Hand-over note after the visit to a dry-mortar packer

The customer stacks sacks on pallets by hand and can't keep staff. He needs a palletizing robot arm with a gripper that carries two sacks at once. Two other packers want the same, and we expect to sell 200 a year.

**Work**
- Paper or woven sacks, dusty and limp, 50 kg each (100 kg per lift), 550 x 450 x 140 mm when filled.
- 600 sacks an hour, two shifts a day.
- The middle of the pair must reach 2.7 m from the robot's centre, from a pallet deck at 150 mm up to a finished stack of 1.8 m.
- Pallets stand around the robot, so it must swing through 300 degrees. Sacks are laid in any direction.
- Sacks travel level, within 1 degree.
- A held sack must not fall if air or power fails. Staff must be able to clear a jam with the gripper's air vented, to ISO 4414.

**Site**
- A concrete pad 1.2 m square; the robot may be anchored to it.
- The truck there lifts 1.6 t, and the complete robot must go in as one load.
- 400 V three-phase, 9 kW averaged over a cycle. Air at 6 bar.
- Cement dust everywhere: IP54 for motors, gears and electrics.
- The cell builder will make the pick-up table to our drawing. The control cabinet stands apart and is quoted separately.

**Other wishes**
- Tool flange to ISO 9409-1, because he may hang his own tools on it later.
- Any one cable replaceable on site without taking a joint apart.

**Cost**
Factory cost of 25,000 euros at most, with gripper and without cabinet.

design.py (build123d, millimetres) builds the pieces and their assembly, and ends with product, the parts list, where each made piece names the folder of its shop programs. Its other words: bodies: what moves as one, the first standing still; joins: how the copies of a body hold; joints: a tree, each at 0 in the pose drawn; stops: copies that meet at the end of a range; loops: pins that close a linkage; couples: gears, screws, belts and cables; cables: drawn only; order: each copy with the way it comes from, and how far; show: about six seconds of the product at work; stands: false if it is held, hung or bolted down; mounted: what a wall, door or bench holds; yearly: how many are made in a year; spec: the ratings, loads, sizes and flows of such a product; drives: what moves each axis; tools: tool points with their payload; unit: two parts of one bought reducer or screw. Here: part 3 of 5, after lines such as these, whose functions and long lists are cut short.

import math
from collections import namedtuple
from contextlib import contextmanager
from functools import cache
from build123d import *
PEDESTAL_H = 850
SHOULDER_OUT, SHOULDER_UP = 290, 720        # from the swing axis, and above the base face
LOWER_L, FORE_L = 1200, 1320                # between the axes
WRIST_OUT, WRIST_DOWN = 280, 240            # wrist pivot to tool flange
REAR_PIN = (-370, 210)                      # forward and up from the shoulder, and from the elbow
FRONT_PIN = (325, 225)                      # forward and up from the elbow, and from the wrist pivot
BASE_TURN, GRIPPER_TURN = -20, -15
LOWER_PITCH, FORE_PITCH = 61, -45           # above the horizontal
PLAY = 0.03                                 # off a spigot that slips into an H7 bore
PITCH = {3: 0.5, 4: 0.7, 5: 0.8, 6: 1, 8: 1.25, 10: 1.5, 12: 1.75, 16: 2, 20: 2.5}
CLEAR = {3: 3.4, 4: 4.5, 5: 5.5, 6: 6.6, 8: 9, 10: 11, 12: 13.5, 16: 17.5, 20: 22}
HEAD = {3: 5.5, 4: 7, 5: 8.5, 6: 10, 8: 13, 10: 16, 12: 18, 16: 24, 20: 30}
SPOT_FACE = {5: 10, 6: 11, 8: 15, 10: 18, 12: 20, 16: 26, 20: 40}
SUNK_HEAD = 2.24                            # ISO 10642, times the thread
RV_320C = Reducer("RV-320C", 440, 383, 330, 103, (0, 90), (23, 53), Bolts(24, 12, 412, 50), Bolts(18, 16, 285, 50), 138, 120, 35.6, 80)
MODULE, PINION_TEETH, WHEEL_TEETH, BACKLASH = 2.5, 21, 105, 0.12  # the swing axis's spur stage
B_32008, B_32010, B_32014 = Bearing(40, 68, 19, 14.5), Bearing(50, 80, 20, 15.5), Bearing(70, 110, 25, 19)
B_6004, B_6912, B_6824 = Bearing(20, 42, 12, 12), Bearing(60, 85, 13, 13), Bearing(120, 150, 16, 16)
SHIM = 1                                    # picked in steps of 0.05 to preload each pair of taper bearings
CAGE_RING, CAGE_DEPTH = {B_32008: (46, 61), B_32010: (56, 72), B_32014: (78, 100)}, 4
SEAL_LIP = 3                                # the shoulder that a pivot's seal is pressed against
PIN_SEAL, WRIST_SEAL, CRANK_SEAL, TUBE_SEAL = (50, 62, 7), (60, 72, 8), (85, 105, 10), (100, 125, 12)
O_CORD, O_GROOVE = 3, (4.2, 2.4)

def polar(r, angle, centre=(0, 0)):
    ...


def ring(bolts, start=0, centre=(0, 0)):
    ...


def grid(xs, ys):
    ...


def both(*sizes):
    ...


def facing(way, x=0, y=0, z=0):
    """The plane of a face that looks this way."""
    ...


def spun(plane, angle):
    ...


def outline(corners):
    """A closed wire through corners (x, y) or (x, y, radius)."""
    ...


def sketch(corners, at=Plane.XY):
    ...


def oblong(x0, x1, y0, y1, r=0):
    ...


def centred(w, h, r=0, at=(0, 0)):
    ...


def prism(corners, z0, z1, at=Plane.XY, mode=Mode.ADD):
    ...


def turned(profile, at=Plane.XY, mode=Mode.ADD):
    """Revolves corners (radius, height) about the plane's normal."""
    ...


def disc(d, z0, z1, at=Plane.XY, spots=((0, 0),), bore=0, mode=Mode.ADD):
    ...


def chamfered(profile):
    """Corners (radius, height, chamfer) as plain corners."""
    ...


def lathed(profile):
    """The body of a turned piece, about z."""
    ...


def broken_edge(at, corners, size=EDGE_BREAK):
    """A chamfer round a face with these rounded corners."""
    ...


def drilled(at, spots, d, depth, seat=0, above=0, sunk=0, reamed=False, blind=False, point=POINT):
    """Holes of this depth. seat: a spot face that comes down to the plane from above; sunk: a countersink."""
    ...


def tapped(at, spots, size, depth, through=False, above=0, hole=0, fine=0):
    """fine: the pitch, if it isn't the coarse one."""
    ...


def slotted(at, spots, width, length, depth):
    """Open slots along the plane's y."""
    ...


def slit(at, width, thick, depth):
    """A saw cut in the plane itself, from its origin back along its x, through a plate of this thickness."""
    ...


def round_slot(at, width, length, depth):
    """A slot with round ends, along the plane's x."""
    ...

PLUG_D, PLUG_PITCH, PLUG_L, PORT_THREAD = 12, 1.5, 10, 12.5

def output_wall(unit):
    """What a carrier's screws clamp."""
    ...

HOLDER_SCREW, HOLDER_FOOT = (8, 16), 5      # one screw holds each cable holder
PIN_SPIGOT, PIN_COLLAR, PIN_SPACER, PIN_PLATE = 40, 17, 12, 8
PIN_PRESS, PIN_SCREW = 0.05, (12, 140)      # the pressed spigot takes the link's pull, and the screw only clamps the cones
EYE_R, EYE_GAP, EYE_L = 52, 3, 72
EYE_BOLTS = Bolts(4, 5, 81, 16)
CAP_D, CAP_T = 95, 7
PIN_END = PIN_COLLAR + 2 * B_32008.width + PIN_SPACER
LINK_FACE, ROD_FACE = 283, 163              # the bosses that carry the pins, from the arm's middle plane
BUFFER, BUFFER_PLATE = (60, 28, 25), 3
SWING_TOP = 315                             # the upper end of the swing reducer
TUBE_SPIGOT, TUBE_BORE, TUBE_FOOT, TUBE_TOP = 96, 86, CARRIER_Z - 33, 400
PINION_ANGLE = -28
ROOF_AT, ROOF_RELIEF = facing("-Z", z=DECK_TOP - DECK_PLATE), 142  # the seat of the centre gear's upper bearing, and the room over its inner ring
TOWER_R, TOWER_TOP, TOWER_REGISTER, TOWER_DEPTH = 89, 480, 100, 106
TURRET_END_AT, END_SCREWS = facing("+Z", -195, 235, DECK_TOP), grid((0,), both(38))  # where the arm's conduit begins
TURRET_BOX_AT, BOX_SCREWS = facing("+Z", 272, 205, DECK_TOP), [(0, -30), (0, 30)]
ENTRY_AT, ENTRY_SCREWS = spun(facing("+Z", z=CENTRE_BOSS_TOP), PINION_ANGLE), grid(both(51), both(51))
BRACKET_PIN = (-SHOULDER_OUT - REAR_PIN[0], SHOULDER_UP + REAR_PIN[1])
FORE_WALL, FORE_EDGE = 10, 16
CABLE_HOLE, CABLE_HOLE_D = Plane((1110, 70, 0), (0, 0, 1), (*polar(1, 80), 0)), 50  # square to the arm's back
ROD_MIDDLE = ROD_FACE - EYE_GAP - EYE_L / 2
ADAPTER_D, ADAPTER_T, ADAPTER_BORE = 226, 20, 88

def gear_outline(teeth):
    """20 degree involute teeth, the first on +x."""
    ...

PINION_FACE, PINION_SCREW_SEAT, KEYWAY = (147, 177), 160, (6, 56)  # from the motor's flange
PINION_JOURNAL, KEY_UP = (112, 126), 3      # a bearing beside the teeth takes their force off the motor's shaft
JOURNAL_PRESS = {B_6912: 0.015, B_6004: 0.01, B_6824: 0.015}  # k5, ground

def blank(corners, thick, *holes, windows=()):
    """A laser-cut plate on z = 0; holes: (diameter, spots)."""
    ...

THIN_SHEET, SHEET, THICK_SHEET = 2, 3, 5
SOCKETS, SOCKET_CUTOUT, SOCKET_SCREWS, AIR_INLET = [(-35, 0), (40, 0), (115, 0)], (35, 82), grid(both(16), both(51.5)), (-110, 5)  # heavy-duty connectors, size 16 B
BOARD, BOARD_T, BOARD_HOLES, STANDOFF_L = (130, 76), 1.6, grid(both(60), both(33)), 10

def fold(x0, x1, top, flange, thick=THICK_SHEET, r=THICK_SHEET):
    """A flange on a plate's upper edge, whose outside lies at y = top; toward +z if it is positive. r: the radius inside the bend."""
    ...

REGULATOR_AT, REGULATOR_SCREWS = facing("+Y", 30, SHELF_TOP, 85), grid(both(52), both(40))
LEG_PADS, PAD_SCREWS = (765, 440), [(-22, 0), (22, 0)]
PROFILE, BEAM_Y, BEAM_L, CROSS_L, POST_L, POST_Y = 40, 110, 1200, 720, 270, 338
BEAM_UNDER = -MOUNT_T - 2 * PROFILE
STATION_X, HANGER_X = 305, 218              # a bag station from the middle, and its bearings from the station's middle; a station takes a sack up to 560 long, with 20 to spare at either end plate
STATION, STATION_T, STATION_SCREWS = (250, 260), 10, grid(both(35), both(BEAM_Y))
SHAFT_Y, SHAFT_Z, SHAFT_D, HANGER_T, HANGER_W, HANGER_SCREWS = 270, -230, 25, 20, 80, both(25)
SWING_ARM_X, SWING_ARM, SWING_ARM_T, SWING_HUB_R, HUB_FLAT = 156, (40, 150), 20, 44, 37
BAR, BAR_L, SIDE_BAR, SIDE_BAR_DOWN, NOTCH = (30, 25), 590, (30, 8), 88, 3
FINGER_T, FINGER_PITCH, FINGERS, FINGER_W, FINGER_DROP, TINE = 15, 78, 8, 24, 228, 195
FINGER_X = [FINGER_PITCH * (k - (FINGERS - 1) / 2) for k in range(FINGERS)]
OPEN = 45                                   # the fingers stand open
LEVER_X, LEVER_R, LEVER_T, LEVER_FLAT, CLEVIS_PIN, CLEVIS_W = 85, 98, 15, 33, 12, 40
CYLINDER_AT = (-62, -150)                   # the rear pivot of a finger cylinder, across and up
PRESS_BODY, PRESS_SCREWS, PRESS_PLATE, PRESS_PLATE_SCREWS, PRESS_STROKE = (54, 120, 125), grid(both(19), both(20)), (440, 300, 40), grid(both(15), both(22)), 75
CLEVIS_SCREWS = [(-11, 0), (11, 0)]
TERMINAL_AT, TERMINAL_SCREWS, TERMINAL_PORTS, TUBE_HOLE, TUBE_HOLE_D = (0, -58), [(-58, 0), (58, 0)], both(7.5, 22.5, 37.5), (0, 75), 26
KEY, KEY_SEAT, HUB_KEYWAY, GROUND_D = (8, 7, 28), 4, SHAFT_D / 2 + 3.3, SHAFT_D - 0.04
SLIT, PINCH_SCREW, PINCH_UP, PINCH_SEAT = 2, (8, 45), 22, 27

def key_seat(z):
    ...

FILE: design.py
def make_rocking_shaft():
    shoulder, r, journal = HANGER_X - HANGER_T / 2, GROUND_D / 2, (B_6004.bore + JOURNAL_PRESS[B_6004]) / 2
    with BuildPart() as shaft:
        lathed([(0, -shoulder - 13), (journal, -shoulder - 13, 0.8), (journal, -shoulder), (r, -shoulder, 0.5), (r, shoulder, 0.5), (journal, shoulder), (journal, shoulder + 13, 0.8), (0, shoulder + 13)])
        for z in (-SWING_ARM_X, LEVER_X, SWING_ARM_X):
            round_slot(key_seat(z), KEY[0], KEY[2], KEY_SEAT)
    return shaft.part


def pinch_seat(thick, flat):
    return facing("+X", PINCH_SEAT, math.copysign(PINCH_UP, flat), thick / 2)


def clamp_hub(thick, flat, flank, seat):
    """Bore, keyway and pinch screw's hole, and the slit out to the edge at y = flat."""
    head, size = pinch_seat(thick, flat), PINCH_SCREW[0]
    drilled(facing("+Z", z=thick), [(0, 0)], SHAFT_D, thick, reamed=True)
    prism(oblong(0, HUB_KEYWAY, -KEY[0] / 2, KEY[0] / 2), 0, thick, mode=Mode.SUBTRACT)
    drilled(head, [(0, 0)], CLEAR[size], PINCH_SEAT - SLIT / 2, seat=seat, above=flank - PINCH_SEAT)
    tapped(head.offset(-PINCH_SEAT), [(0, 0)], size, PINCH_SCREW[1] - PINCH_SEAT + 7)
    slit(spun(facing("+X", 0, flat, thick / 2), 180 * (flat < 0)), SLIT, thick, abs(flat) - SHAFT_D / 2 + 1)


def make_swing_arm():
    half, r = SWING_ARM[0] / 2, SWING_HUB_R
    with BuildPart() as arm:
        blank([(-half, -SWING_ARM[1]), (half, -SWING_ARM[1]), (half, -55, 20), (r, -28, 30), (r, HUB_FLAT, 32), (-r, HUB_FLAT, 32), (-r, -28, 30), (-half, -55, 20)], SWING_ARM_T)
        clamp_hub(SWING_ARM_T, HUB_FLAT, r, SPOT_FACE[PINCH_SCREW[0]])
        tapped(facing("-Y", 0, -SWING_ARM[1], SWING_ARM_T / 2), [(0, 0)], 8, 18)
        tapped(facing("-X", -half, -SIDE_BAR_DOWN, SWING_ARM_T / 2), [(0, 0)], 6, 14)
    return arm.part


LEVER_TIP = polar(LEVER_R, 90 - OPEN / 2)


def make_lever():
    tip = spun(facing("+Z", *LEVER_TIP), -OPEN / 2)
    end = [(*tuple(tip.from_local_coords((x, 13, 0)))[:2], 10) for x in (12, -12)]
    with BuildPart() as lever:
        blank([(-26, -LEVER_FLAT, 6), (28, -LEVER_FLAT, 4), (30, 25, 60), *end, (-26, 25, 25)], LEVER_T)
        clamp_hub(LEVER_T, -LEVER_FLAT, 30, LEVER_T + 5)
        drilled(facing("+Z", z=LEVER_T), [LEVER_TIP], CLEVIS_PIN, LEVER_T, reamed=True)
    return lever.part


def make_finger_bar():
    with BuildPart() as bar:
        Box(BAR_L, *BAR, align=(Align.CENTER, Align.CENTER, Align.MIN))
        slotted(facing("-Z"), grid(FINGER_X, (0,)), FINGER_T + 0.7, BAR[0] + 2, NOTCH)
        drilled(facing("-Z"), grid(FINGER_X + both(SWING_ARM_X), (0,)), CLEAR[8], BAR[1])
    return bar.part


def make_side_bar():
    with BuildPart() as bar:
        Box(BAR_L, *SIDE_BAR, align=(Align.CENTER, Align.CENTER, Align.MIN))
        drilled(facing("+Z", z=SIDE_BAR[1]), grid(both(SWING_ARM_X), (0,)), CLEAR[6], SIDE_BAR[1], sunk=SUNK_HEAD * 6)
    return bar.part


FINGER_TOP = NOTCH - SWING_ARM[1] - BAR[1]


def make_finger():
    half = FINGER_W / 2
    with BuildPart() as finger:
        blank([(-half, FINGER_TOP), (-half, 22 - FINGER_DROP, 10), (-TINE, 10 - FINGER_DROP, 4), (-TINE, -FINGER_DROP, 4), (half, -FINGER_DROP, 18), (half, FINGER_TOP)], FINGER_T)
        tapped(facing("+Y", 0, FINGER_TOP, FINGER_T / 2), [(0, 0)], 8, 21)
    return finger.part


CLEVIS_DROP, CLEVIS_BLOCK = BEAM_UNDER - STATION_T - CYLINDER_AT[1], (CLEVIS_W, 30, 60)


def make_cylinder_clevis():
    with BuildPart() as clevis:
        Box(*CLEVIS_BLOCK, align=(Align.CENTER, Align.CENTER, Align.MAX))
        slotted(facing("-Z", z=-CLEVIS_BLOCK[2]), [(0, 0)], LEVER_T + 0.5, CLEVIS_BLOCK[1] + 2, 33)
        drilled(facing("+X", CLEVIS_W / 2, 0, -CLEVIS_DROP), [(0, 0)], CLEVIS_PIN, CLEVIS_W, reamed=True)
        tapped(facing("+Z"), CLEVIS_SCREWS, 8, 18)
    return clevis.part


CLIP_GROOVE = (10, 1.25)                    # DIN 6799


def make_clevis_pin():
    r, groove = CLEVIS_PIN / 2 - PLAY, -CLEVIS_W - 0.3
    with BuildPart() as pin:
        lathed([(0, groove - 4.5), (r, groove - 4.5, 0.8), (r, groove - CLIP_GROOVE[1]), (CLIP_GROOVE[0] / 2, groove - CLIP_GROOVE[1]), (CLIP_GROOVE[0] / 2, groove), (r, groove), (r, 0), (8.5, 0), (8.5, 3, 0.5), (0, 3)])
    return pin.part


def make_press_plate():
    with BuildPart() as plate:
        blank(centred(*PRESS_PLATE), SHEET, (CLEAR[6], PRESS_PLATE_SCREWS))
        for face in (facing("+Z", z=SHEET), facing("-Z")):
            broken_edge(face, centred(*PRESS_PLATE))
    return plate.part


# One plate stands between the stations and one beyond each, clear of the finger bars' ends. Each bears a sliding sack's 1 kN
SACK_END_W, SACK_END_DROP, SACK_END_FLANGE, SACK_END_T, SACK_END_BEND, SACK_END_ROWS = 300, 325, 68, 8, 16, (34, 58)
SACK_ENDS = [facing(way, x, 0, BEAM_UNDER) for way, x in (("+X", -2 * STATION_X - SACK_END_T / 2), ("+X", -SACK_END_T / 2), ("-X", 2 * STATION_X + SACK_END_T / 2))]
SACK_END_NUTS = [at.origin.X + at.z_dir.X * z for at in SACK_ENDS for z in SACK_END_ROWS]


def make_sack_end_plate():
    half, bend = SACK_END_W / 2, -SACK_END_T - SACK_END_BEND
    low = [(-half, -SACK_END_DROP, 20), (half, -SACK_END_DROP, 20)]
    with BuildPart() as plate:
        blank([*low, (half, bend), (-half, bend)], SACK_END_T)
        for face in (facing("+Z", z=SACK_END_T), spun(facing("-Z"), 180)):
            broken_edge(face, [*low, (half, 0, 2), (-half, 0, 2)])
        fold(-half, half, 0, SACK_END_FLANGE, SACK_END_T, SACK_END_BEND)
        drilled(facing("+Y"), grid(both(BEAM_Y), SACK_END_ROWS), CLEAR[8], SACK_END_T)
    return plate.part


# ================================================================ bought parts, to their catalogue sizes
def revolved(profile):
    with BuildPart() as piece:
        turned(chamfered(profile))
    return piece.part


def hexagon(across):
    return [polar(across / math.sqrt(3), 60 * k) for k in range(6)]


def thread(male, d, start, end, pitch=None):
    return {"male": male, "d": d, "pitch": pitch or PITCH[d], "from": list(start), "to": list(end)}


SOCKET_KEY = {3: 2.5, 4: 3, 5: 4, 6: 5, 8: 6, 10: 8, 12: 10, 16: 14, 20: 17}
BUTTON_HEAD = {5: (9.5, 2.75), 6: (10.5, 3.3), 8: (14, 4.4)}
SEAM = 1


@cache
def screw(standard, size, length):
    r, key = size / 2, SOCKET_KEY[size]
    with BuildPart() as piece:
        if standard == "ISO4762":
            top, head = size, [(r, 0), (HEAD[size] / 2, 0), (HEAD[size] / 2, size, size / 10)]
        elif standard == "ISO7380":
            d, top = BUTTON_HEAD[size]
            head, key = [(r, 0), (d / 2, 0), (d / 2, 0.15 * top), (0.4 * d, 0.65 * top), (0.24 * d, top)], 0.75 * key
        else:
            top, head, key = 0, [(r, r - SUNK_HEAD * r), (SUNK_HEAD * r, 0)], 0.75 * key
        turned(chamfered([(0, -length), (r, -length, size / 10), *head, (0, top)]))
        prism(hexagon(key), top - 0.4 * size, top, mode=Mode.SUBTRACT)
    return piece.part


def washer(bore, outside, thick, edge=0):
    return revolved([(x, z, edge) if edge else (x, z) for x, z, _ in oblong(bore / 2, outside / 2, 0, thick)])


def shim(bore, outside):
    return washer(bore + 0.2, outside - 0.2, SHIM)


def dowel(d, length):
    return revolved([(0, 0), (d / 2, 0, d / 10), (d / 2, length, d / 10), (0, length)])


def parallel_key():
    with BuildPart() as key:
        prism(centred(KEY[2] - 0.2, KEY[0] - 0.02, KEY[0] / 2 - 0.01), 0, KEY[1])
    return key.part


def o_ring(mean):
    with BuildPart() as piece:
        Torus(mean / 2, O_CORD / 2)
    return piece.part


# A bearing's balls or rollers are drawn as one ring with its inner race, and its seals with its rings
def race(bearing, z):
    return (bearing.bore + bearing.outside) / 4 + 1.2 + 0.22 * z


def bearing_cup(b):
    return revolved([(race(b, 0), 0), (b.outside / 2, 0, 0.6), (b.outside / 2, b.cup, 0.3), (race(b, b.cup), b.cup)])


def bearing_cone(b):
    """The inner ring with its rollers."""
    return revolved([(b.bore / 2, 0, 0.6), (race(b, 0) - 3.2, 0), (race(b, 1.5) - 0.02, 1.5), (race(b, b.cup + 1) - 0.02, b.cup + 1), (race(b, 0) - 1.2, b.width), (b.bore / 2, b.width, 0.6)])


def ball_ring(b, outer):
    """The inner ring carries the balls, which run in the outer ring's track."""
    r, middle, ball, gap = (b.bore + b.outside) / 4, b.width / 2, (b.outside - b.bore) / 7, 0.04 * outer
    seat = b.outside / 2 if outer else b.bore / 2
    return revolved([(seat, 0, 0.5), (r + gap, 0), (r + gap, middle - ball - gap), (r + ball + gap, middle), (r + gap, middle + ball + gap), (r + gap, b.width), (seat, b.width, 0.5)])


def lip_seal(shaft, outside, width):
    r, rim = shaft / 2, outside / 2 + 0.15
    return revolved([(r, 0), (rim, 0, 0.5), (rim, width), (rim - 1.5, width), (rim - 1.5, 1.5), (r + 2, 1.5), (r + 2, width - 1.5), (r, width - 1.5)])


# ---- servo motors: the flange on z = 0, the shaft toward +z, the sockets toward +x
POWER_SOCKET, ENCODER_SOCKET, VALVE_SOCKET, SOCKET_L, PILOT_L = 28, 20, 23, 16, 3.2


def motor_layout(m):
    """The heights of front bearing, stator, rear bearing and brake, each from its lower face to its upper."""
    return (-26, -8), (round(-0.68 * m.body), -34), (round(-0.68 * m.body) - 24, round(-0.68 * m.body) - 8), (8 - m.body, round(-0.68 * m.body) - 28)


def motor_sockets(m):
    return facing("+X", m.square / 2 + 6, 0, round(-0.62 * m.body)), facing("+X", round(0.34 * m.square), 0, -m.body - m.cap / 2)


def motor_frame(m):
    half, notch, cap = m.square / 2, m.bolts.circle / 2 / math.sqrt(2) - HEAD[m.bolts.size] / 2 - 3, round(0.31 * m.square)
    front, _, rear, brake = motor_layout(m)
    quarter = [(half, notch, 4), (notch, notch, 12), (notch, half, 4)]
    body = [(x * c - y * s, x * s + y * c, r) for c, s in ((1, 0), (0, 1), (-1, 0), (0, -1)) for x, y, r in quarter]
    seat, wall, gap = m.shaft + 4, half - 11, m.shaft / 2 + 3
    with BuildPart() as frame:
        prism(centred(m.square, m.square, 9), -m.flange, 0)
        prism(body, -m.body, -m.flange)
        turned([(0, -m.body - m.cap - 1.5), (13, -m.body - m.cap - 1.5, 1), (13, -m.body - m.cap), (cap - 2, -m.body - m.cap, 10), (cap, -m.body), (0, -m.body)])
        for z in (-m.flange - 12, rear[1], rear[0], 12 - m.body):  # the seams of end shields, stator and brake housing
            extrude(Plane.XY.offset(z - SEAM) * (sketch(centred(2 * m.square, 2 * m.square)) - Face(outline(body).offset_2d(-SEAM))), SEAM, dir=(0, 0, 1), mode=Mode.SUBTRACT)
        with Locations(facing("-Z", z=-m.body)), Locations(*grid(both(notch - 9), both(notch - 9))):
            add(screw("ISO4762", m.square // 30, 4))
        disc(m.pilot - PLAY, 0, PILOT_L)
        for at, d in zip(motor_sockets(m), (POWER_SOCKET, ENCODER_SOCKET)):
            prism(centred(d + 12, d + 10, 3), -10, 0, at)
            disc(d, 0, SOCKET_L, at)
        turned([(0, 4), (gap, 4), (gap, front[1]), (seat, front[1]), (seat, front[0]), (wall, front[0]), (wall, rear[1]), (seat, rear[1]), (seat, rear[0]), (wall - 8, rear[0]), (wall - 8, brake[0]),
                (gap, brake[0]), (gap, -m.body), (cap - 10, -m.body), (cap - 10, 6 - m.body - m.cap), (0, 6 - m.body - m.cap)], mode=Mode.SUBTRACT)
        disc(m.seal[1], PILOT_L - m.seal[2], PILOT_L, mode=Mode.SUBTRACT)
        disc(CLEAR[m.bolts.size], -m.flange, 0, spots=ring(m.bolts, 45), mode=Mode.SUBTRACT)
        disc(m.pilot + 8 + O_GROOVE[0], -O_GROOVE[1], 0, bore=m.pilot + 8 - O_GROOVE[0], mode=Mode.SUBTRACT)
    return frame.part


def motor_stator(m):
    (low, high), r, wall = motor_layout(m)[1], 0.3 * m.square, m.square / 2 - 11
    return revolved([(r, low + 14), (r + 4, low + 14), (r + 4, low, 3), (wall - 6, low, 3), (wall - 6, low + 14), (wall, low + 14), (wall, high - 14), (wall - 6, high - 14), (wall - 6, high, 3), (r + 4, high, 3), (r + 4, high - 14), (r, high - 14)])


def motor_rotor(m):
    front, (low, high), rear, _ = motor_layout(m)
    r, shaft = 0.3 * m.square - 1, m.shaft / 2 - 0.01
    with BuildPart() as rotor:
        turned(chamfered([(0, -m.body - 20), (5, -m.body - 20), (5, 2 - m.body), (shaft, 2 - m.body), (shaft, rear[1] + 0.1), (shaft + 4, rear[1] + 0.1), (shaft + 4, low + 14), (r, low + 14), (r, high - 14), (shaft + 4, high - 14),
                          (shaft + 4, front[0] - 0.1), (shaft, front[0] - 0.1), (shaft, m.shaft_l, 1), (m.tip_screw / 2, m.shaft_l), (m.tip_screw / 2, m.shaft_l - 24), (0, m.shaft_l - 24)]))
        prism(oblong(shaft - 3, m.shaft / 2 + KEY_UP, -m.key / 2 + 0.02, m.key / 2 - 0.02), 12, min(KEYWAY[1], m.shaft_l) - 6)
    return rotor.part


def motor_bearing(m):
    return washer(m.shaft + 0.04, 2 * m.shaft + 8, 16, 0.5)


def motor_brake(m):
    (low, high), r = motor_layout(m)[3], m.square / 2 - 19
    return revolved([(m.shaft / 2 + 0.2, low), (r, low), (r, high - 12), (r - 8, high - 12), (r - 8, high - 6), (r - 2, high - 6), (r - 2, high), (m.shaft / 2 + 0.2, high)])


def motor_encoder(m):
    return revolved([(5.2, -m.body), (29, -m.body), (29, -m.body - 26, 2), (0, -m.body - 26), (0, -m.body - 21), (5.2, -m.body - 21)])


def motor_plug(d):
    return revolved([(d / 2, -SOCKET_L + 2), (d / 2 + 4, -SOCKET_L + 2, 1), (d / 2 + 4, 4, 1), (d / 2, 4), (d / 2, 22), (d / 2 - 3, 34), (0, 34), (0, 0), (d / 2, 0)])


# ---- cycloidal reducers: the motor's end on z = 0, the output face toward +z
CENTRE_SEAT = 3                             # the lower bearing of the swing reducer's centre gear, in the carrier
Inside = namedtuple("Inside", "recess planets crank_r crank_d discs bearing")


def reducer_inside(u):
    recess, pack, width = u.out_bolts.circle / 2 - u.out_bolts.size / 2 - 10, round(0.26 * u.length), round(0.14 * u.length)
    middle, crank_r = round(0.42 * u.length), (recess - 2 + u.sun / 2) / 2
    return Inside(recess, (round(0.74 * u.length), round(0.88 * u.length)), crank_r, 2 * min(round(crank_r - u.hollow / 2 - 6), 14), (middle - pack / 2, middle + pack / 2), (round((u.pilot - u.carrier) * 0.27), width))


def reducer_case(u):
    i, r, rim = reducer_inside(u), u.carrier / 2, u.pilot / 2 - PLAY
    groove = u.flange[0] - 8
    with BuildPart() as case:
        turned(chamfered([(r + i.bearing[0], u.case[0]), (rim - 8 * (groove > 40), u.case[0], 1), *([(rim - 8, groove - 14), (rim, groove - 14, 1)] if groove > 40 else []),
                          (rim, groove - 2.1), (rim - O_GROOVE[1], groove - 2.1), (rim - O_GROOVE[1], groove + 2.1), (rim, groove + 2.1), (rim, u.flange[0]), (u.outside / 2, u.flange[0], 0.5), (u.outside / 2, u.flange[1], 1),
                          (rim - 1, u.flange[1]), (rim - 1, u.case[1], 1), (r + 0.3, u.case[1]), (r + 0.3, i.discs[1] + i.bearing[1]), (r + i.bearing[0], i.discs[1] + i.bearing[1]), (r + i.bearing[0], i.discs[1]), (r + 2, i.discs[1]), (r + 2, i.discs[0]), (r + i.bearing[0], i.discs[0])]))
        disc(CLEAR[u.case_bolts.size], *u.flange, spots=ring(u.case_bolts), mode=Mode.SUBTRACT)
    return case.part


def three(r, start=0):
    return [polar(r, start + 120 * k) for k in range(3)]


def reducer_carrier(u):
    i, r, bolts = reducer_inside(u), u.carrier / 2 - PLAY, u.out_bolts
    groove = i.recess + 4.5
    with BuildPart() as carrier:
        turned(chamfered([(u.hollow / 2, 0), (r, 0, 1), (r, u.length, 1), (groove + 2.1, u.length), (groove + 2.1, u.length - O_GROOVE[1]), (groove - 2.1, u.length - O_GROOVE[1]), (groove - 2.1, u.length),
                          (i.recess, u.length), (i.recess, i.planets[0] - 1), (u.hollow / 2, i.planets[0] - 1)]))
        disc(u.carrier, *i.discs, mode=Mode.SUBTRACT)
        disc(0.13 * u.carrier, *i.discs, spots=three(0.34 * u.carrier, 60))
        disc(i.crank_d, 3, u.length, spots=three(i.crank_r), mode=Mode.SUBTRACT)
        disc(bolts.size, u.length - carrier_thread(u), u.length, spots=ring(bolts), mode=Mode.SUBTRACT)
        if u is RV_320C:
            disc(B_6824.outside, CENTRE_SEAT, CENTRE_SEAT + B_6824.width, mode=Mode.SUBTRACT)
    return carrier.part


def carrier_thread(u):
    return u.out_bolts.length - output_wall(u) + 4


def reducer_bearing(u):
    i = reducer_inside(u)
    return washer(u.carrier, u.carrier + 2 * i.bearing[0], i.bearing[1], 0.5)


def reducer_disc(u):
    """Its lobes aren't drawn."""
    i = reducer_inside(u)
    with BuildPart() as piece:
        blank(u.carrier + 2, (i.discs[1] - i.discs[0]) / 2 - 1, (u.hollow + 1, [(0, 0)]), (i.crank_d + 6, three(i.crank_r)), (0.13 * u.carrier + 4, three(0.34 * u.carrier, 60)))
    return piece.part


def reducer_crankshaft(u):
    i = reducer_inside(u)
    r, planet = i.crank_d / 2, i.crank_r - u.sun / 2 - 0.3
    return revolved([(0, 3), (r, 3), (r, i.discs[0]), (r + 3, i.discs[0]), (r + 3, i.discs[1]), (r, i.discs[1]), (r, i.planets[0]), (planet, i.planets[0], 0.5), (planet, i.planets[1], 0.5), (0, i.planets[1])])


def input_gear_screw(u, m, gap):
    """The length of the screw that holds the input gear, and where its head lies: 3 or more behind the output face."""
    length = round((reducer_inside(u).planets[1] + gap - m.shaft_l + 16) / 10) * 10
    return length, min(m.shaft_l - gap - 16 + length, u.length - m.tip_screw - 3)

def input_gear(u, m, gap):
    """Bored and keyed for the motor, whose flange stands gap behind the reducer."""
    i, bore, hub_r, tip = reducer_inside(u), m.shaft / 2, m.shaft / 2 + (9 if m.shaft > 30 else 6), m.shaft_l - gap
    end = input_gear_screw(u, m, gap)[1]
    with BuildPart() as gear:
        turned(chamfered([(bore, 8 - gap, 0.8), (hub_r, 8 - gap, 1), (hub_r, tip + 8, 3), (u.sun / 2 - 1, tip + 8), (u.sun / 2 - 1, i.planets[0] - 2), (u.sun / 2, i.planets[0] - 2), (u.sun / 2, end, 0.5),
                          (CLEAR[m.tip_screw] / 2, end), (CLEAR[m.tip_screw] / 2, tip), (bore, tip)]))
        prism(oblong(0, bore + KEY_UP + 0.3, -m.key / 2 - 0.08, m.key / 2 + 0.08), 7 - gap, min(KEYWAY[1], m.shaft_l) - gap - 2, mode=Mode.SUBTRACT)
    return gear.part


def centre_gear():
    """The swing reducer's hollow input. Its wheel runs between two ball bearings, one in the carrier and one in the turret's roof."""
    i, top = reducer_inside(RV_320C), TOWER_TOP + ADAPTER_T - SWING_TOP
    low, high = PINION_FACE[0] + 3 - top, PINION_FACE[1] - 2 - top
    r, end = RV_320C.sun / 2 - 0.01, CENTRE_SEAT + B_6824.width
    journal, roof = (B_6824.bore + JOURNAL_PRESS[B_6824]) / 2, SWING_TOP - ROOF_AT.origin.Z
    with BuildPart() as gear:
        extrude(Plane.XY.offset(low) * gear_outline(WHEEL_TEETH), high - low, dir=(0, 0, 1))
        turned([(0, high), (r + 4, high), (r + 4, CENTRE_SEAT - 0.05), (r, CENTRE_SEAT - 0.05), (r, end + 0.05), (r + 3, end + 0.05), (r + 3, end + 3), (r, end + 3), (r, i.planets[1]), (0, i.planets[1])])
        turned(chamfered([(0, low), (r + 4, low), (r + 4, roof), (journal, roof), (journal, roof - B_6824.width, 0.8), (0, roof - B_6824.width)]))
        disc(TUBE_SEAL[0] + 7, roof - B_6824.width, RV_320C.length, mode=Mode.SUBTRACT)
    return gear.part


# ---- fittings
def buffer():
    with BuildPart() as pad:
        prism(centred(*BUFFER[:2], 3), 0, BUFFER[2])
        fillet(pad.edges().group_by(Axis.Z)[-1], 2)
        disc(CLEAR[8], 0, BUFFER_PLATE, mode=Mode.SUBTRACT)
        disc(SPOT_FACE[8], BUFFER_PLATE, BUFFER[2], mode=Mode.SUBTRACT)
    return pad.part


def grease_plug():
    # like every thread, its 1 : 16 taper is drawn plain at the major diameter
    with BuildPart() as plug:
        disc(PLUG_D, -PLUG_L, 0)
        prism(hexagon(6), -5, 0, mode=Mode.SUBTRACT)
    return plug.part


CONDUIT_D, HOSE_D, HARNESS_D, HOLDER_L = 42.5, 21.2, 60, 30  # corrugated conduits of nominal width 36 and 17, and the bundle in the base


def holder_up(d):
    return HOLDER_FOOT + HOLDER_SCREW[0] + 1 + d / 2


def conduit_holder(d):
    """Its lid is drawn shut, with a hole for the driver."""
    half, up = d / 2 + 7, holder_up(d)
    with BuildPart() as holder:
        prism([(-half, 0, 2), (half, 0, 2), (half, up + half, half - 1), (-half, up + half, half - 1)], -HOLDER_L / 2, HOLDER_L / 2, Plane.YZ)
        disc(d + 0.8, -HOLDER_L, HOLDER_L, facing("+X", z=up), mode=Mode.SUBTRACT)
        disc(CLEAR[HOLDER_SCREW[0]], 0, HOLDER_FOOT, mode=Mode.SUBTRACT)
        disc(SPOT_FACE[HOLDER_SCREW[0]], HOLDER_FOOT, up + half, mode=Mode.SUBTRACT)
    return holder.part


def tube_liner():
    """Its bell mouth lies under the centre tube."""
    r, bore = TUBE_BORE / 2 + 0.02, TUBE_BORE / 2 - 3
    with BuildPart() as liner:
        turned([(bore, -12, 9), (bore + 13, -12, 2), (bore + 13, 0), (r, 0), (r, 60, 1), (bore, 60, 1)])
    return liner.part


ENTRY = (126, 8)
# A line's size and its place in the centre tube; its place in the conduit's end at the elbow; and in the wrist's holder
TUBE_LANES = {"shoulder power": (16, (0, 0)), "shoulder encoder": (8, polar(22, 245)), "swing power": (14, polar(22, 287)), "swing encoder": (8, polar(22, 329)), "turret box": (7, polar(22, 2)),
              "elbow power": (14, polar(22, 42)), "elbow encoder": (8, polar(22, 80)), "tool power": (9, polar(22, 112)), "tool encoder": (7, polar(22, 143)), "valves": (7, polar(22, 172)), "air": (12, polar(22, 207))}
CONDUIT_LANES = {"elbow power": (0, 10), "tool power": (12, 4), "elbow encoder": (-12, 4), "tool encoder": (11.5, -6.5), "valves": (-11.5, -6.5), "air": (0, -11)}
WRIST_LANES, GROMMET_SPREAD = {"tool power": (0, 6.2), "tool encoder": (7.2, 1.5), "valves": (-7.2, 1.5), "air": (0, -4.8)}, 1.6
END_FOOT, END_UP, END_D, END_GRIP = (60, 96, 30), 66, 58, 20


def conduit_end():
    """The conduit comes from -x. Its lines go on uncut, each gripped in a hole of the slit insert."""
    axis, half = facing("+X", z=END_UP), END_FOOT[0] / 2
    with BuildPart() as fitting:
        add(wall_box(*END_FOOT, END_SCREWS))
        prism(centred(END_FOOT[0] - 12, END_D - 10, 3), END_FOOT[2], END_UP)
        turned(oblong(0, END_D / 2, -half, half), axis)
        disc(CONDUIT_D + 0.8, -half, half - END_GRIP, axis, mode=Mode.SUBTRACT)
        for line, (x, y) in CONDUIT_LANES.items():
            disc(TUBE_LANES[line][0] + 0.2, 0, half, axis, sorted({(x, y), (-x, y)}), mode=Mode.SUBTRACT)
    return fitting.part


def cable_entry():
    turn = lambda spot: tuple(Vector(*spot).rotate(Axis.Z, -PINION_ANGLE))[:2]
    with BuildPart() as plate:
        blank(centred(ENTRY[0], ENTRY[0], 20), ENTRY[1], (CLEAR[5], ENTRY_SCREWS), *((d + 0.2, [turn(spot)]) for d, spot in TUBE_LANES.values()))
    return plate.part


def forearm_grommet():
    r = CABLE_HOLE_D / 2 + 0.6
    with BuildPart() as grommet:
        turned([(0, -FORE_WALL), (r, -FORE_WALL), (r, 0), (r + 4, 0), (r + 4, 3, 2), (0, 3)])
        for line, (x, y) in WRIST_LANES.items():
            disc(TUBE_LANES[line][0] + 0.2, -FORE_WALL, 3, spots=[(GROMMET_SPREAD * x, GROMMET_SPREAD * y)], mode=Mode.SUBTRACT)
    return grommet.part


def plate_grommet():
    r = TUBE_HOLE_D / 2 + 0.4
    return revolved([(10, -STATION_T), (r, -STATION_T, 1), (r, 0), (r + 1.5, 0), (r + 1.5, 2, 0.5), (10, 2, 1)])


def hole_plug():
    return revolved([(0, -8), (3.85, -8, 1), (3.85, 0), (5.5, 0), (5.5, 1.5, 0.5), (0, 1.5)])


def earth_lug():
    with BuildPart() as lug:
        blank(centred(20, 10, 4.5, (5, 0)), 1, (5.3, [(0, 0)]))
        disc(6.5, 10, 20, facing("+X", z=3.5))
    return lug.part


def panel_socket():
    with BuildPart() as socket:
        blank(centred(43, 113, 4), 4, (CLEAR[4], SOCKET_SCREWS))
        prism(centred(41, 90, 4), 4, 27)
        prism(centred(33, 78, 2), -14, 35)
    return socket.part


def panel_plug():
    with BuildPart() as plug:
        prism(centred(43, 93, 5), 27, 88)
        prism(centred(33, 78, 2), 27, 35, mode=Mode.SUBTRACT)
        prism(hexagon(36), 88, 98)
        disc(33, 98, 116)
    return plug.part


def air_bulkhead():
    with BuildPart() as union:
        disc(20, -22, 24)
        prism(hexagon(27), 0, 8)
        disc(9, -22, 24, mode=Mode.SUBTRACT)
    return union.part


def thin_nut():
    with BuildPart() as nut:
        prism(hexagon(30), 0, 10)
        turned(chamfered([(10, 0), (17.4, 0, 2.4), (17.4, 10, 2.4), (10, 10)]), mode=Mode.INTERSECT)
    return nut.part


def service_unit():
    """Filter regulator and lubricator with a gauge, on their wall bracket."""
    with BuildPart() as unit:
        blank(centred(64, 24, 3), 3, (CLEAR[6], PAD_SCREWS))
        prism(centred(124, 44, 5, (-25, -36)), 2, 58)
        prism(centred(20, 30, 0, (0, -10)), 0, 12)
        for x, knob in ((-56, 18), (6, 52)):
            upright = facing("+Y", x, -58, 34)
            turned([(0, -105), (8, -105), (8, -92), (21, -88, 8), (21, 0), (0, 0)], upright)
            disc(30, 44, 44 + knob, facing("+Y", x, -58, 42))
        disc(42, 58, 76, spots=[(-56, -36)])
    return unit.part


def wall_box(w, h, depth, spots):
    # terminal boxes and the dump valve are drawn solid, with the seams of their lids but without glands and ports
    with BuildPart() as box:
        lid = round(0.75 * depth)
        prism(centred(w, h, 5), 0, lid - SEAM)
        prism(centred(w - 2 * SEAM, h - 2 * SEAM, 5 - SEAM), lid - SEAM, lid)
        prism(centred(w, h, 5), lid, depth)
        fillet(box.edges().group_by(Axis.Z)[-1], 3)
        disc(CLEAR[6], 0, depth, spots=spots, mode=Mode.SUBTRACT)
        disc(SPOT_FACE[6], 6, depth, spots=spots, mode=Mode.SUBTRACT)
    return box.part


def wrist_box():
    with BuildPart() as box:
        add(wall_box(*WRIST_BOX, BOX_SCREWS))
        disc(POWER_SOCKET, WRIST_BOX[2], WRIST_BOX[2] + SOCKET_L)
        disc(VALVE_SOCKET, 0, SOCKET_L, VALVE_SOCKET_AT)
    return box.part


VALVE_BASE, PORT_L, TERMINAL, PORT_Y = 25, 12, (130, 52), 17
REGULATOR_H, VENT_PORTS, G_QUARTER = 58, grid(both(30), (10,)), (13.16, 1.337)


def regulator_block():
    with BuildPart() as block:
        blank(centred(118, 96, 3), VALVE_BASE, (CLEAR[5], REGULATOR_SCREWS))
        for side in (-1, 1):
            prism(centred(42, 84, 2, (side * 22, 0)), VALVE_BASE, REGULATOR_H)
            disc(28, REGULATOR_H, REGULATOR_H + 18, spots=[(side * 22, -20)])
            disc(14, REGULATOR_H, REGULATOR_H + PORT_L, spots=[(side * 11.5, 30)])
        disc(G_QUARTER[0], REGULATOR_H - 10, REGULATOR_H, spots=VENT_PORTS, mode=Mode.SUBTRACT)
    return block.part


def push_button(z):
    """It lies inside a collar, where nothing presses it by chance."""
    turned([(0, z), (9, z), (9, z + 8, 0.5), (7.5, z + 8), (7.5, z + 2), (6, z + 2), (6, z + 7, 1), (0, z + 7)])


def vent_valve():
    with BuildPart() as valve:
        disc(G_QUARTER[0], -8, 0)
        prism(hexagon(19), 0, 8)
        disc(16, 8, 20)
        disc(3, -9, 9, facing("+X", z=14), mode=Mode.SUBTRACT)
        push_button(20)
    return valve.part


def valve_terminal():
    with BuildPart() as terminal:
        blank(centred(*TERMINAL, 2), VALVE_BASE, (CLEAR[5], TERMINAL_SCREWS))
        for y in (-17, -2):
            prism(centred(100, 14, 2, (0, y)), VALVE_BASE, VALVE_BASE + 24)
        disc(12, VALVE_BASE, VALVE_BASE + PORT_L, spots=grid(TERMINAL_PORTS, (PORT_Y,)))
    return terminal.part


def slot_nut():
    with BuildPart() as nut:
        prism([(-3.95, -0.4), (-3.95, -4.3), (-9, -4.3), (-9, -7), (-5, -10.8), (5, -10.8), (9, -7), (9, -4.3), (3.95, -4.3), (3.95, -0.4)], -11, 11, Plane.YZ)
        disc(8, -12, 0, mode=Mode.SUBTRACT)
    return nut.part


def end_cap(cells):
    with BuildPart() as cap:
        prism(centred(PROFILE, cells * PROFILE, 3), 0, 4)
        disc(6.6, -12, 0, spots=[(0, PROFILE * (k - (cells - 1) / 2)) for k in range(cells)])
    return cap.part


def e_clip():
    with BuildPart() as clip:
        disc(20, 0, 1.2, bore=CLIP_GROOVE[0])
        prism([(0, -4.1), (11, -6), (11, 6), (0, 4.1)], -1, 2, mode=Mode.SUBTRACT)
    return clip.part


# ---- cylinders: the rear pivot on the origin, its pin along x, the rod toward +z
def lever_pin(opened):
    return polar(LEVER_R, 90 - OPEN / 2 + opened, (SHAFT_Y, SHAFT_Z))


CYLINDER_L = math.dist(CYLINDER_AT, lever_pin(OPEN))
STROKE = math.dist(CYLINDER_AT, lever_pin(0)) - CYLINDER_L
PISTON = (62, 92)
SHUT_PORT, OPEN_PORT = spun(facing("+X", 32.5, 0, 42), 180), facing("+X", 32.5, 0, 185)
CHECK_VALVE, CHECK_INLET, CHECK_PILOT = (20, 36), (26, 14), (20, 24)


def cylinder_barrel():
    with BuildPart() as barrel:
        prism([(-14, 27), (-14, -14, 13), (14, -14, 13), (14, 27)], -LEVER_T / 2, LEVER_T / 2, Plane.YZ)
        prism(centred(60, 60, 10), 27, 200)
        for z in (27, 170):
            prism(centred(65, 65, 5), z, z + 30)
        disc(40, 200, 212)
        disc(12, 0, 14, OPEN_PORT)
        disc(G_QUARTER[0], -10, 0, SHUT_PORT, mode=Mode.SUBTRACT)
        disc(CLEVIS_PIN, -10, 10, Plane.YZ, mode=Mode.SUBTRACT)
        turned([(0, PISTON[0]), (25, PISTON[0]), (25, PISTON[1] + STROKE), (10.05, PISTON[1] + STROKE), (10.05, 213), (0, 213)], mode=Mode.SUBTRACT)
    return barrel.part


def cylinder_rod():
    with BuildPart() as rod:
        disc(49.9, *PISTON)
        disc(20, PISTON[1], CYLINDER_L - 45)
        prism(hexagon(24), CYLINDER_L - 54, CYLINDER_L - 45)
        prism([(-14, CYLINDER_L - 45), (14, CYLINDER_L - 45), (14, CYLINDER_L + 14, 13), (-14, CYLINDER_L + 14, 13)], -CLEVIS_W / 2, CLEVIS_W / 2, Plane.YZ)
        prism(centred(LEVER_T + 0.5, 30), CYLINDER_L - 32, CYLINDER_L + 15, mode=Mode.SUBTRACT)
        disc(CLEVIS_PIN, -21, 21, facing("+X", z=CYLINDER_L), mode=Mode.SUBTRACT)
    return rod.part


def check_valve():
    """Screwed into a port; air and pilot air come in at the sides of its banjo, and the button on its end lets the trapped air out."""
    with BuildPart() as valve:
        disc(G_QUARTER[0], -8, 0)
        disc(CHECK_VALVE[0], 0, CHECK_VALVE[1] - 6)
        prism(hexagon(19), CHECK_VALVE[1] - 6, CHECK_VALVE[1])
        disc(12, 0, CHECK_INLET[0], facing("+X", z=CHECK_INLET[1]))
        disc(10, 0, CHECK_PILOT[0], facing("-Y", z=CHECK_PILOT[1]))
        push_button(CHECK_VALVE[1])
    return valve.part


GUIDE_RODS, PRESS_FACE = [(0, -42), (0, 42)], -PRESS_BODY[2] - 14


def press_body():
    with BuildPart() as body:
        prism(centred(*PRESS_BODY[:2], 4), -PRESS_BODY[2], 0)
        disc(12, 0, 12, facing("+Y", y=PRESS_BODY[1] / 2), [(0, -22), (0, -105)])
        disc(6, -14, 0, spots=PRESS_SCREWS, mode=Mode.SUBTRACT)
        disc(16.1, -PRESS_BODY[2], -8, spots=GUIDE_RODS + [(0, 0)], mode=Mode.SUBTRACT)
        disc(40, -32 - PRESS_STROKE, -16, mode=Mode.SUBTRACT)
    return body.part


def press_slide():
    with BuildPart() as slide:
        disc(39.9, -32, -16)
        disc(16, PRESS_FACE + 12, -17, spots=GUIDE_RODS + [(0, 0)])
        prism(centred(48, 116, 4), PRESS_FACE, PRESS_FACE + 12)
        disc(6, PRESS_FACE, PRESS_FACE + 12, spots=PRESS_PLATE_SCREWS, mode=Mode.SUBTRACT)
    return slide.part


# ================================================================ the list of pieces, their places and their order
PIECES, SCREWS, PLACES, BODIES, JOINS, ORDER = {}, {}, {}, {"frame": []}, [], []
BENCH = [ORDER]
UP, DOWN = (0, 0, 1), (0, 0, -1)


class Site(namedtuple("Site", "body place")):
    """A frame that moves with a body."""

    def on(self, plane):
        return Site(self.body, self.place * plane.location)

    def at(self, x=0, y=0, z=0, turn=0):
        return Site(self.body, self.place * Pos(x, y, z) * Rot(0, 0, turn))

    def up(self, z):
        return self.at(z=z)

    def under(self, z=0):
        return self.on(facing("-Z", z=z))

    def each(self, spots):
        return [self.at(*spot) for spot in spots]

    def of(self, body):
        return Site(body, self.place)

    def point(self, x=0, y=0, z=0):
        return [round(v, 3) + 0 for v in (self.place * Pos(x, y, z)).position]

    def way(self, x=0, y=0, z=1):
        return [round(v, 6) + 0 for v in ((self.place * Pos(x, y, z)).position - self.place.position).normalized()]


def made(material, finish, *names):
    PIECES.update({name: {"folder": name.lower().replace(" ", "_"), "material": material, "finish": finish} for name in names})


def bought(name, what, grams=0, material="steel", finish="steel", threads=()):
    PIECES[name] = {"bought": what, **({"grams": round(grams), "material": material, "finish": finish} if grams else {}), **({"threads": list(threads)} if threads else {})}


def fit(name, *sites):
    """Gives a piece further copies, and returns their names."""
    names = []
    for site in sites:
        PLACES.setdefault(name, []).append(site.place)
        names.append(f"{name}-{len(PLACES[name])}")
        BODIES.setdefault(site.body, []).append(names[-1])
    return names


def put(names, site, travel, way=UP):
    BENCH[-1].append({"put": names, "from": site.way(*way), "travel": round(travel)} if BENCH[-1] else {"put": names})
    return names


def mount(name, sites, travel, way=UP):
    sites = sites if isinstance(sites, list) else [sites]
    return put(fit(name, *sites), sites[0], travel, way)


def screws(name, standard, size, length, site, spots=((0, 0),), beyond=0):
    bought(name, f"{standard} M{size}x{length}")
    if standard == SUNK and size > 12:
        bought(name, f"countersunk socket screw M{size} x {length}, 10.9", 80, threads=[thread(True, size, (0, 0, -0.62 * size), (0, 0, -length))])
    PIECES[name]["finish"] = BLACKENED  # class 12.9; button and countersunk heads 10.9
    SCREWS[name] = standard, size, length
    return mount(name, site.each(spots), length + size + beyond)


def join(how, some, others):
    JOINS.extend([a, b, how] for a in some for b in others)


@contextmanager
def aside(group, site, travel, way=UP):
    """What is put meanwhile is built on a bench, and goes in as one."""
    BENCH.append([])
    yield
    ORDER.append({"group": group, "steps": BENCH.pop()})
    put(["@" + group], site, travel, way)


def copies(name, piece=None):
    return [place * (piece or screw(*SCREWS[name])) for place in PLACES[name]]


CAP, BUTTON, SUNK = "ISO4762", "ISO7380", "ISO10642"
ORANGE, PALE, BLACK, RED = "#f7941d paint", "#d9d6c4 paint", "#1b1b1e paint", "#c8303a paint"
BLACKENED, PLATED, BLACK_PLASTIC = "blackened steel", "zinc steel", "black plastic"
made("cast iron", ORANGE, "Base", "Turret")
made("ductile iron", ORANGE, "Link bracket", "Lower arm", "Bell crank", "Rear link", "Levelling rod")
made("aluminium A356", ORANGE, "Forearm", "Wrist housing")
made("alloy steel 42CrMo4", BLACKENED, "Link pin", "Tool flange")
made("ductile iron", BLACKENED, "Crank axle")
made("alloy steel 42CrMo4", ORANGE, "Wrist shaft", "Wrist sleeve")
made("steel C45", BLACKENED, "Pin spacer", "Crank spacer", "Wrist spacer", "Pin end plate", "Crank end plate", "Pin cap", "Wrist seal ring", "Centre tube")
made("steel C45", ORANGE, "Crank cap", "Motor adapter", "Stop block", "Stop post")
made("structural steel S355", ORANGE, "Stop dog")
made("case-hardening steel 16MnCr5", "steel", "Swing pinion")
made("steel DC01", BLACK, "Battery cover", "Window cover")
made("steel DC01", ORANGE, "Hub cover")
made("steel DC01", PALE, "Hatch cover")
made("mild steel S235", BLACK, "Connector panel", "Cable tray")
made("mild steel S235", ORANGE, "Valve shelf")
made("foam", "black rubber", "Panel gasket", "Battery gasket", "Hatch gasket")  # closed-cell EPDM
made("aluminium 5052-H32", "aluminium", "Rating plate", "Press plate", "Sack end plate")
made("FR4", "green plastic", "Battery board")
made("mild steel S235", PALE, "Top plate", "Leg", "Rail", "Sole plate", "Gusset")
made("aluminium 6063-T6", "aluminium", "Long beam", "Cross beam", "Hose post")
made("aluminium 6061-T6", "aluminium", "Mounting plate", "Station plate", "Bearing hanger", "Finger bar", "Side bar", "Cylinder clevis")
made("aluminium 6061-T6", RED, "Swing arm")
made("aluminium 6061-T6", BLACK, "Finger")
made("steel C45", PLATED, "Rocking shaft", "Lever", "Clevis pin")


# ---------------------------------------------------------------- the links as they stand
def ahead(point, step):
    return point[0] - step[0], point[1] + step[1]


def side(body, point, pitch=0):
    """A link's frame: x along it, z away from the motors."""
    x, z = polar(1, 180 - pitch)
    return Site(body, Plane((point[0], 0, point[1]), (x, 0, z), (0, 1, 0)).location)


SHOULDER = (-SHOULDER_OUT, PEDESTAL_H + SHOULDER_UP)
ELBOW = ahead(SHOULDER, polar(LOWER_L, LOWER_PITCH))
WRIST = ahead(ELBOW, polar(FORE_L, FORE_PITCH))
TOOL = ahead(WRIST, (WRIST_OUT, -WRIST_DOWN))
FLOOR = Site("frame", Rot(0, 0, BASE_TURN))
BASE, TURRET = FLOOR.up(PEDESTAL_H), Site("turret", Pos(0, 0, PEDESTAL_H))
LOWER, FORE, CRANK, HAND = side("lower arm", SHOULDER, LOWER_PITCH), side("forearm", ELBOW, FORE_PITCH), side("bell crank", ELBOW), side("wrist", WRIST)
REAR_LINK = side("rear link", ahead(SHOULDER, REAR_PIN), LOWER_PITCH).up(LINK_FACE - EYE_GAP - EYE_L / 2)
ROD = side("levelling rod", ahead(ELBOW, FRONT_PIN), FORE_PITCH).up(ROD_MIDDLE)
GRIPPER = Site("gripper", Pos(TOOL[0], 0, TOOL[1]) * Rot(0, 0, GRIPPER_TURN))


# ---------------------------------------------------------------- drives
def motor_ring(m):
    return round(m.pilot + 8)


def case_ring(u):
    return round(u.pilot - 2 * O_GROOVE[1] + O_CORD)


def carrier_ring(u):
    return round(2 * reducer_inside(u).recess + 9)


def fit_ring(name, mean, site, way=UP):
    bought(name, f"ORING {mean - O_CORD}x{O_CORD}")
    mount(name, site, 40, way)


def fit_motor(name, m, site, rotor):
    """A servo motor, whose oil seal and O-ring shut the gear room; rotor: the frame of its shaft."""
    what = f"AC servo motor {m.kw} kW 400 V, {m.torque} N m at 1500 rpm, 3000 rpm at most, flange {m.square}, with FKM shaft oil seal, 24 V brake {m.brake} N m and safety-rated 23-bit absolute encoder, SIL 2"
    sockets = [thread(True, d, at.origin, at.offset(SOCKET_L).origin, 1.5) for at, d in zip(motor_sockets(m), (POWER_SOCKET, ENCODER_SOCKET))]
    bought(f"{name} frame", what, 290 * m.kg, "aluminium", BLACK, sockets)
    bought(f"{name} stator", what, 340 * m.kg, finish="copper")
    bought(f"{name} rotor", what, 240 * m.kg, threads=[thread(False, m.tip_screw, (0, 0, m.shaft_l), (0, 0, m.shaft_l - 24))])
    bought(f"{name} bearing", what, 15 * m.kg)
    bought(f"{name} brake", what, 90 * m.kg, finish=BLACKENED)
    bought(f"{name} encoder", what, 120, "PBT", BLACK_PLASTIC)
    bought(f"{name} oil seal", what, m.seal[1] * m.seal[2] / 30, "rubber FKM", "black rubber")
    front, _, rear, _ = motor_layout(m)
    put([c for part in ("frame", "stator", "brake", "encoder") for c in fit(f"{name} {part}", site)] + fit(f"{name} bearing", site.up(front[0] + 2), site.up(rear[0]))
        + fit(f"{name} oil seal", site.up(PILOT_L - m.seal[2])) + fit(f"{name} rotor", rotor), site, 0)
    fit_ring(f"{name} O-ring", motor_ring(m), site.up(O_CORD / 2 - O_GROOVE[1]))


def fasten_motor(name, m, site):
    screws(f"{name} screw", CAP, m.bolts.size, m.bolts.length, site.under(-m.flange), ring(m.bolts, 45))
    for plug, at in zip(("Power plug", "Encoder plug"), motor_sockets(m)):
        mount(plug, site.on(at).up(SOCKET_L), 20)


def fit_reducer(joint, u, case, carrier, gear):
    """A reducer into its housing; gear: the name and the frame of its input."""
    what, i, bolts = f"cycloidal reducer of the {u.name} class, ratio {u.ratio}, with main bearings and input gear", reducer_inside(u), u.out_bolts
    bought(f"{joint} reducer case", what, 240 * u.kg, finish=ORANGE if u is RV_320C else BLACKENED)
    bought(f"{joint} reducer carrier", what, 440 * u.kg, threads=[thread(False, bolts.size, (x, y, u.length), (x, y, u.length - carrier_thread(u))) for x, y in ring(bolts)])
    bought(f"{joint} main bearing", what, 21 * u.kg)
    bought(f"{joint} cycloid disc", what, 82 * u.kg)
    bought(f"{joint} crankshaft", what, 10 * u.kg)
    bought(gear[0], what, (130 if u is RV_320C else 15) * u.kg)
    inputs = fit(*gear)  # a keyed input gear is sold with its reducer and goes in with it, ahead of the motor's shaft
    if u is RV_320C:
        bought("Centre bearing", what, 530)
        inputs += fit("Centre bearing", carrier.up(CENTRE_SEAT))
    with aside(f"{joint.lower()} reducer", case, u.length + 20):
        put(fit(f"{joint} reducer case", case) + fit(f"{joint} reducer carrier", carrier) + fit(f"{joint} main bearing", carrier.up(i.discs[0] - i.bearing[1]), carrier.up(i.discs[1]))
            + fit(f"{joint} cycloid disc", carrier.up(i.discs[0]), carrier.up(sum(i.discs) / 2 + 1)) + fit(f"{joint} crankshaft", *carrier.each(three(i.crank_r))) + inputs, case, 0)
        if u is RV_320C:
            fit_ball_bearing("Roof bearing", 6824, B_6824, gear[1].under(SWING_TOP - ROOF_AT.origin.Z), case.body, inputs[:1], 30)
        bought(f"{joint} case O-ring", f"ORING {case_ring(u) - O_CORD}x{O_CORD}")
        BENCH[-1].append({"put": fit(f"{joint} case O-ring", case.up(u.flange[0] - 8)), "in_place": "opened"})
        fit_ring(f"{joint} carrier O-ring", carrier_ring(u), carrier.up(u.length + O_CORD / 2 - O_GROOVE[1]))
    screws(f"{joint} case screw", CAP, u.case_bolts.size, u.case_bolts.length, case.up(u.flange[1]), ring(u.case_bolts))


def motor_gap(axis, motor_at):
    return (axis.origin - motor_at.origin).length


def fit_drive(joint, u, name, m, link, axis, motor_at, carrier):
    """Reducer and motor on the two sides of one housing. Returns the motor's frame."""
    motor, gap = link.on(motor_at).under(), motor_gap(axis, motor_at)
    rotor = motor.of(f"{joint.lower()} rotor")
    fit_reducer(joint, u, link.on(axis), carrier, (f"{joint} input gear", rotor.up(gap)))
    with aside(f"{joint.lower()} motor", motor, m.shaft_l + 20, DOWN):
        fit_motor(name, m, motor, rotor)
    fasten_motor(name, m, motor)
    length, head = input_gear_screw(u, m, gap)
    screws(f"{joint} gear screw with thread lock", CAP, m.tip_screw, length, rotor.up(gap + head), beyond=20)
    return motor


def fasten_carrier(joint, u, carrier):
    screws(f"{joint} carrier screw", CAP, u.out_bolts.size, u.out_bolts.length, carrier.up(u.length + output_wall(u)), ring(u.out_bolts))


for plug, d, grams in (("Power plug", POWER_SOCKET, 75), ("Encoder plug", ENCODER_SOCKET, 40)):
    bought(plug, f"keyed circular {plug.lower()} M{d}, {'4 x 70 A and 2 brake pins' if d == POWER_SOCKET else '10 pins'}", grams, "aluminium", BLACK, [thread(False, d, (0, 0, 2 - SOCKET_L), (0, 0, 0), 1.5)])


# ---------------------------------------------------------------- pivots
def fit_bearing(name, b, site, outer, inner, travel, way):
    """A taper roller bearing; site: the back of its cup."""
    what, grams = f"taper roller bearing {32000 + b.bore // 5} X, {b.bore} x {b.outside} x {b.width}", 0.0047 * (b.outside ** 2 - b.bore ** 2) * b.width
    bought(f"{name} cup", what, 0.35 * grams)
    bought(f"{name} cone", what, 0.65 * grams)
    put(fit(f"{name} cup", site.of(outer)) + fit(f"{name} cone", site.of(inner)), site, travel, way)


def fit_ball_bearing(name, number, b, site, outer, shaft, travel, way=UP):
    """A sealed ball bearing, pressed on its shaft; site: on the shaft's body."""
    what, grams = f"ball bearing {number}-2RS, {b.bore} x {b.outside} x {b.width}, sealed on both sides and greased for life", 0.0041 * (b.outside ** 2 - b.bore ** 2) * b.width
    bought(f"{name} outer", what, 0.5 * grams)
    bought(f"{name} inner", what, 0.5 * grams)
    inner = fit(f"{name} inner", site)
    put(inner + fit(f"{name} outer", site.of(outer)), site, travel, way)
    join("press", inner, shaft)


PIN_SHIM, CRANK_SHIM, WRIST_SHIM, SLEEVE_SHIM = (CAGE_RING[B_32008][1], B_32008.outside), (50, 62), (CAGE_RING[B_32010][1], B_32010.outside), (40, B_32010.bore)


def fit_shim(name, size, site, travel, way=UP):
    bought(name, f"bearing shim ring, {size[0]} x {size[1]} x {SHIM}", 0.0062 * (size[1] ** 2 - size[0] ** 2) * SHIM)
    mount(name, site, travel, way)


def fit_seal(name, size, site, housing, travel, way=UP):
    bought(name, "radial lip seal NBR {} x {} x {}".format(*size), size[1] * size[2] / 50, "rubber NBR", "black rubber")
    join("press", mount(name, site, travel, way), housing)


# Bearing caps, the seal ring and the motor adapter go on with liquid flange sealant
def fit_eye(pin, link):
    """All that goes into a link's eye behind its seal; pin: the boss that carries it."""
    turning = pin.of(link.body)
    fit_bearing("Pin bearing", B_32008, pin.up(PIN_COLLAR), link.body, pin.body, EYE_L, UP)
    mount("Pin spacer", pin.up(PIN_COLLAR + B_32008.width), EYE_L)
    fit_bearing("Pin bearing", B_32008, pin.under(PIN_END), link.body, pin.body, EYE_L, DOWN)
    mount("Pin end plate", pin.up(PIN_END), 20)
    screws("Pin screw with thread lock", SUNK, *PIN_SCREW, pin.up(PIN_END + PIN_PLATE))
    mouth = link.at(link_end(link, pin)).under(-EYE_L / 2)
    fit_shim("Pin shim", PIN_SHIM, turning.up(PIN_END), 20)
    mount("Pin cap", mouth, 20)
    screws("Pin cap screw", SUNK, EYE_BOLTS.size, EYE_BOLTS.length, mouth.up(CAP_T), ring(EYE_BOLTS, 45))


def link_end(link, pin):
    return round((link.place.inverse() * pin.place).position.X)


def press_pin(site, casting):
    """On the bench, before its casting is fitted."""
    join("press", mount("Link pin", site, PIN_SPIGOT + 10), casting)


def fit_link(name, link, pins):
    with aside(name.lower(), link, EYE_L, DOWN):
        eye = mount(name, link, 0)
        for pin in pins:
            fit_seal("Pin seal", PIN_SEAL, pin.of(link.body).up(EYE_GAP + SEAL_LIP), eye, EYE_L + 10)
    for pin in pins:
        fit_eye(pin, link)


BRACKET = TURRET.on(Plane.XZ)
LINK_PINS = [BRACKET.at(*BRACKET_PIN, -LINK_FACE), CRANK.at(*REAR_PIN).under(LINK_FACE)]
ROD_PINS = [link.at(*FRONT_PIN).under(ROD_FACE) for link in (CRANK, HAND)]


# ---------------------------------------------------------------- fittings
TURRET_BOX, WRIST_BOX, LEG_BOX, VALVE_BOX = (50, 84, 90), (56, 84, 50), (120, 150, 70), (64, 70, 50)
VALVE_SOCKET_AT = facing("-Y", 0, -WRIST_BOX[1] / 2, 34)
POWER_CONNECTOR = "heavy-duty connector size 16 B, keyed, with three 70 A modules for two motors and a 10 A module for their brakes, housing and latched hood"
SIGNAL_CONNECTOR = "heavy-duty connector size 16 B, keyed, with shielded modules for four encoders and a 10 A module, housing and latched hood"
bought("Buffer", "polyurethane stop buffer {} x {} x {} on a steel plate, with a sunk hole for M8".format(*BUFFER), 80, "polyurethane", "#e8d21c plastic")
bought("Grease plug", f"hexagon socket taper plug DIN 906 M{PLUG_D} x {PLUG_PITCH}", 7, "brass", "brass", [thread(True, PLUG_D, (0, 0, 0), (0, 0, -PLUG_L), PLUG_PITCH)])
bought("Conduit holder", f"holder with a latched lid for corrugated conduit {CONDUIT_D}", 60, "PA6", BLACK_PLASTIC)
bought("Hose holder", f"cable clamp with a latched lid for a conduit or bundle of {HOSE_D}", 25, "PA6", BLACK_PLASTIC)
bought("Harness clamp", f"cable clamp with a latched lid for a bundle of {HARNESS_D}", 85, "PA6", BLACK_PLASTIC)
bought("Tube liner", f"push-in cable bushing with a bell mouth for a bore of {TUBE_BORE}", 80, "PA6", BLACK_PLASTIC)
for name, what in (("Panel", POWER_CONNECTOR), ("Signal", SIGNAL_CONNECTOR)):
    bought(f"{name} socket", what, 260, "aluminium", BLACK)
    bought(f"{name} plug", what, 340, "aluminium", "grey paint")
bought("Air bulkhead", "push-in bulkhead union for 12 mm air tube, M20 x 1.5", 70, "brass", "chrome", [thread(True, 20, (0, 0, 0), (0, 0, -22), 1.5)])
bought("Bulkhead nut", "ISO4035 M20x1.5")
bought("Standoff", f"STANDOFF M3x{STANDOFF_L}")
bought("Service unit", "filter regulator and lubricator G1/2, 10 bar, with gauge", 900, "aluminium", "dark grey paint")
bought("Turret box", "terminal box IP65 with glands", 250, "PC", BLACK_PLASTIC)
bought("Conduit end", f"divisible end fitting on a foot for corrugated conduit {CONDUIT_D}, with a slit six-hole strain-relief insert", 220, "PA6", BLACK_PLASTIC)
bought("Wrist box", "wired distribution box IP65 with two keyed 19-pin sockets, M23 from the arm and M28 to the gripper", 240, "PC", BLACK_PLASTIC,
       [thread(True, POWER_SOCKET, (0, 0, WRIST_BOX[2]), (0, 0, WRIST_BOX[2] + SOCKET_L), 1.5), thread(True, VALVE_SOCKET, VALVE_SOCKET_AT.origin, VALVE_SOCKET_AT.offset(SOCKET_L).origin, 1)])
bought("Valve plug", "keyed circular plug M23, 19 pins", 55, "aluminium", BLACK, [thread(False, VALVE_SOCKET, (0, 0, 2 - SOCKET_L), (0, 0, 0), 1)])
bought("Gripper plug", "keyed circular plug M28, 19 pins, with a conduit fitting", 75, "aluminium", BLACK, [thread(False, POWER_SOCKET, (0, 0, 2 - SOCKET_L), (0, 0, 0), 1.5)])
bought("Leg box", "terminal box IP65 for the cell's sensors", 500, "PC", "light grey plastic")
bought("Dump valve", "soft-start and dump valve G1/2, 24 V 3 W", 450, "aluminium", "grey paint")
G_STUD = thread(True, G_QUARTER[0], (0, 0, 0), (0, 0, -8), G_QUARTER[1])
bought("Regulator block", "manifold of two lockable pressure regulators G1/4, each behind a non-return valve and with a second outlet, with a pressure switch", 1200, "aluminium", "light grey paint",
       [thread(False, G_QUARTER[0], (x, y, REGULATOR_H), (x, y, REGULATOR_H - 10), G_QUARTER[1]) for x, y in VENT_PORTS])
bought("Vent valve", "residual pressure release valve G1/4, 10 bar, with a guarded push button", 45, "brass", RED, [G_STUD])
bought("Valve terminal", "valve terminal with two pressure zones, two 5/2 bistable valves 24 V 1 W, throttled push-in ports, silencers and sensor inputs", 600, "aluminium", "aluminium")
bought("Slot nut", "slot nut 8 with a guide nose and a spring ball that keeps it in place, M8", 16, finish=PLATED, threads=[thread(False, 8, (0, 0, -0.4), (0, 0, -10.8))])
bought("End cap", f"end cap for profile {PROFILE} x {PROFILE}", 6, "PA6", BLACK_PLASTIC)
bought("Long beam cap", f"end cap for profile {PROFILE} x {2 * PROFILE}", 12, "PA6", "light grey plastic")  # over the sawn ends
bought("Cable entry", "split cable entry plate IP54, with a face seal and a gripping grommet for each cable", 150, "PA6", BLACK_PLASTIC)
bought("Forearm grommet", f"slit multi-cable grommet for a hole of {CABLE_HOLE_D}", 25, "rubber NBR", "black rubber")
bought("Plate grommet", f"push-in grommet for a hole of {TUBE_HOLE_D}", 4, "rubber NBR", "black rubber")
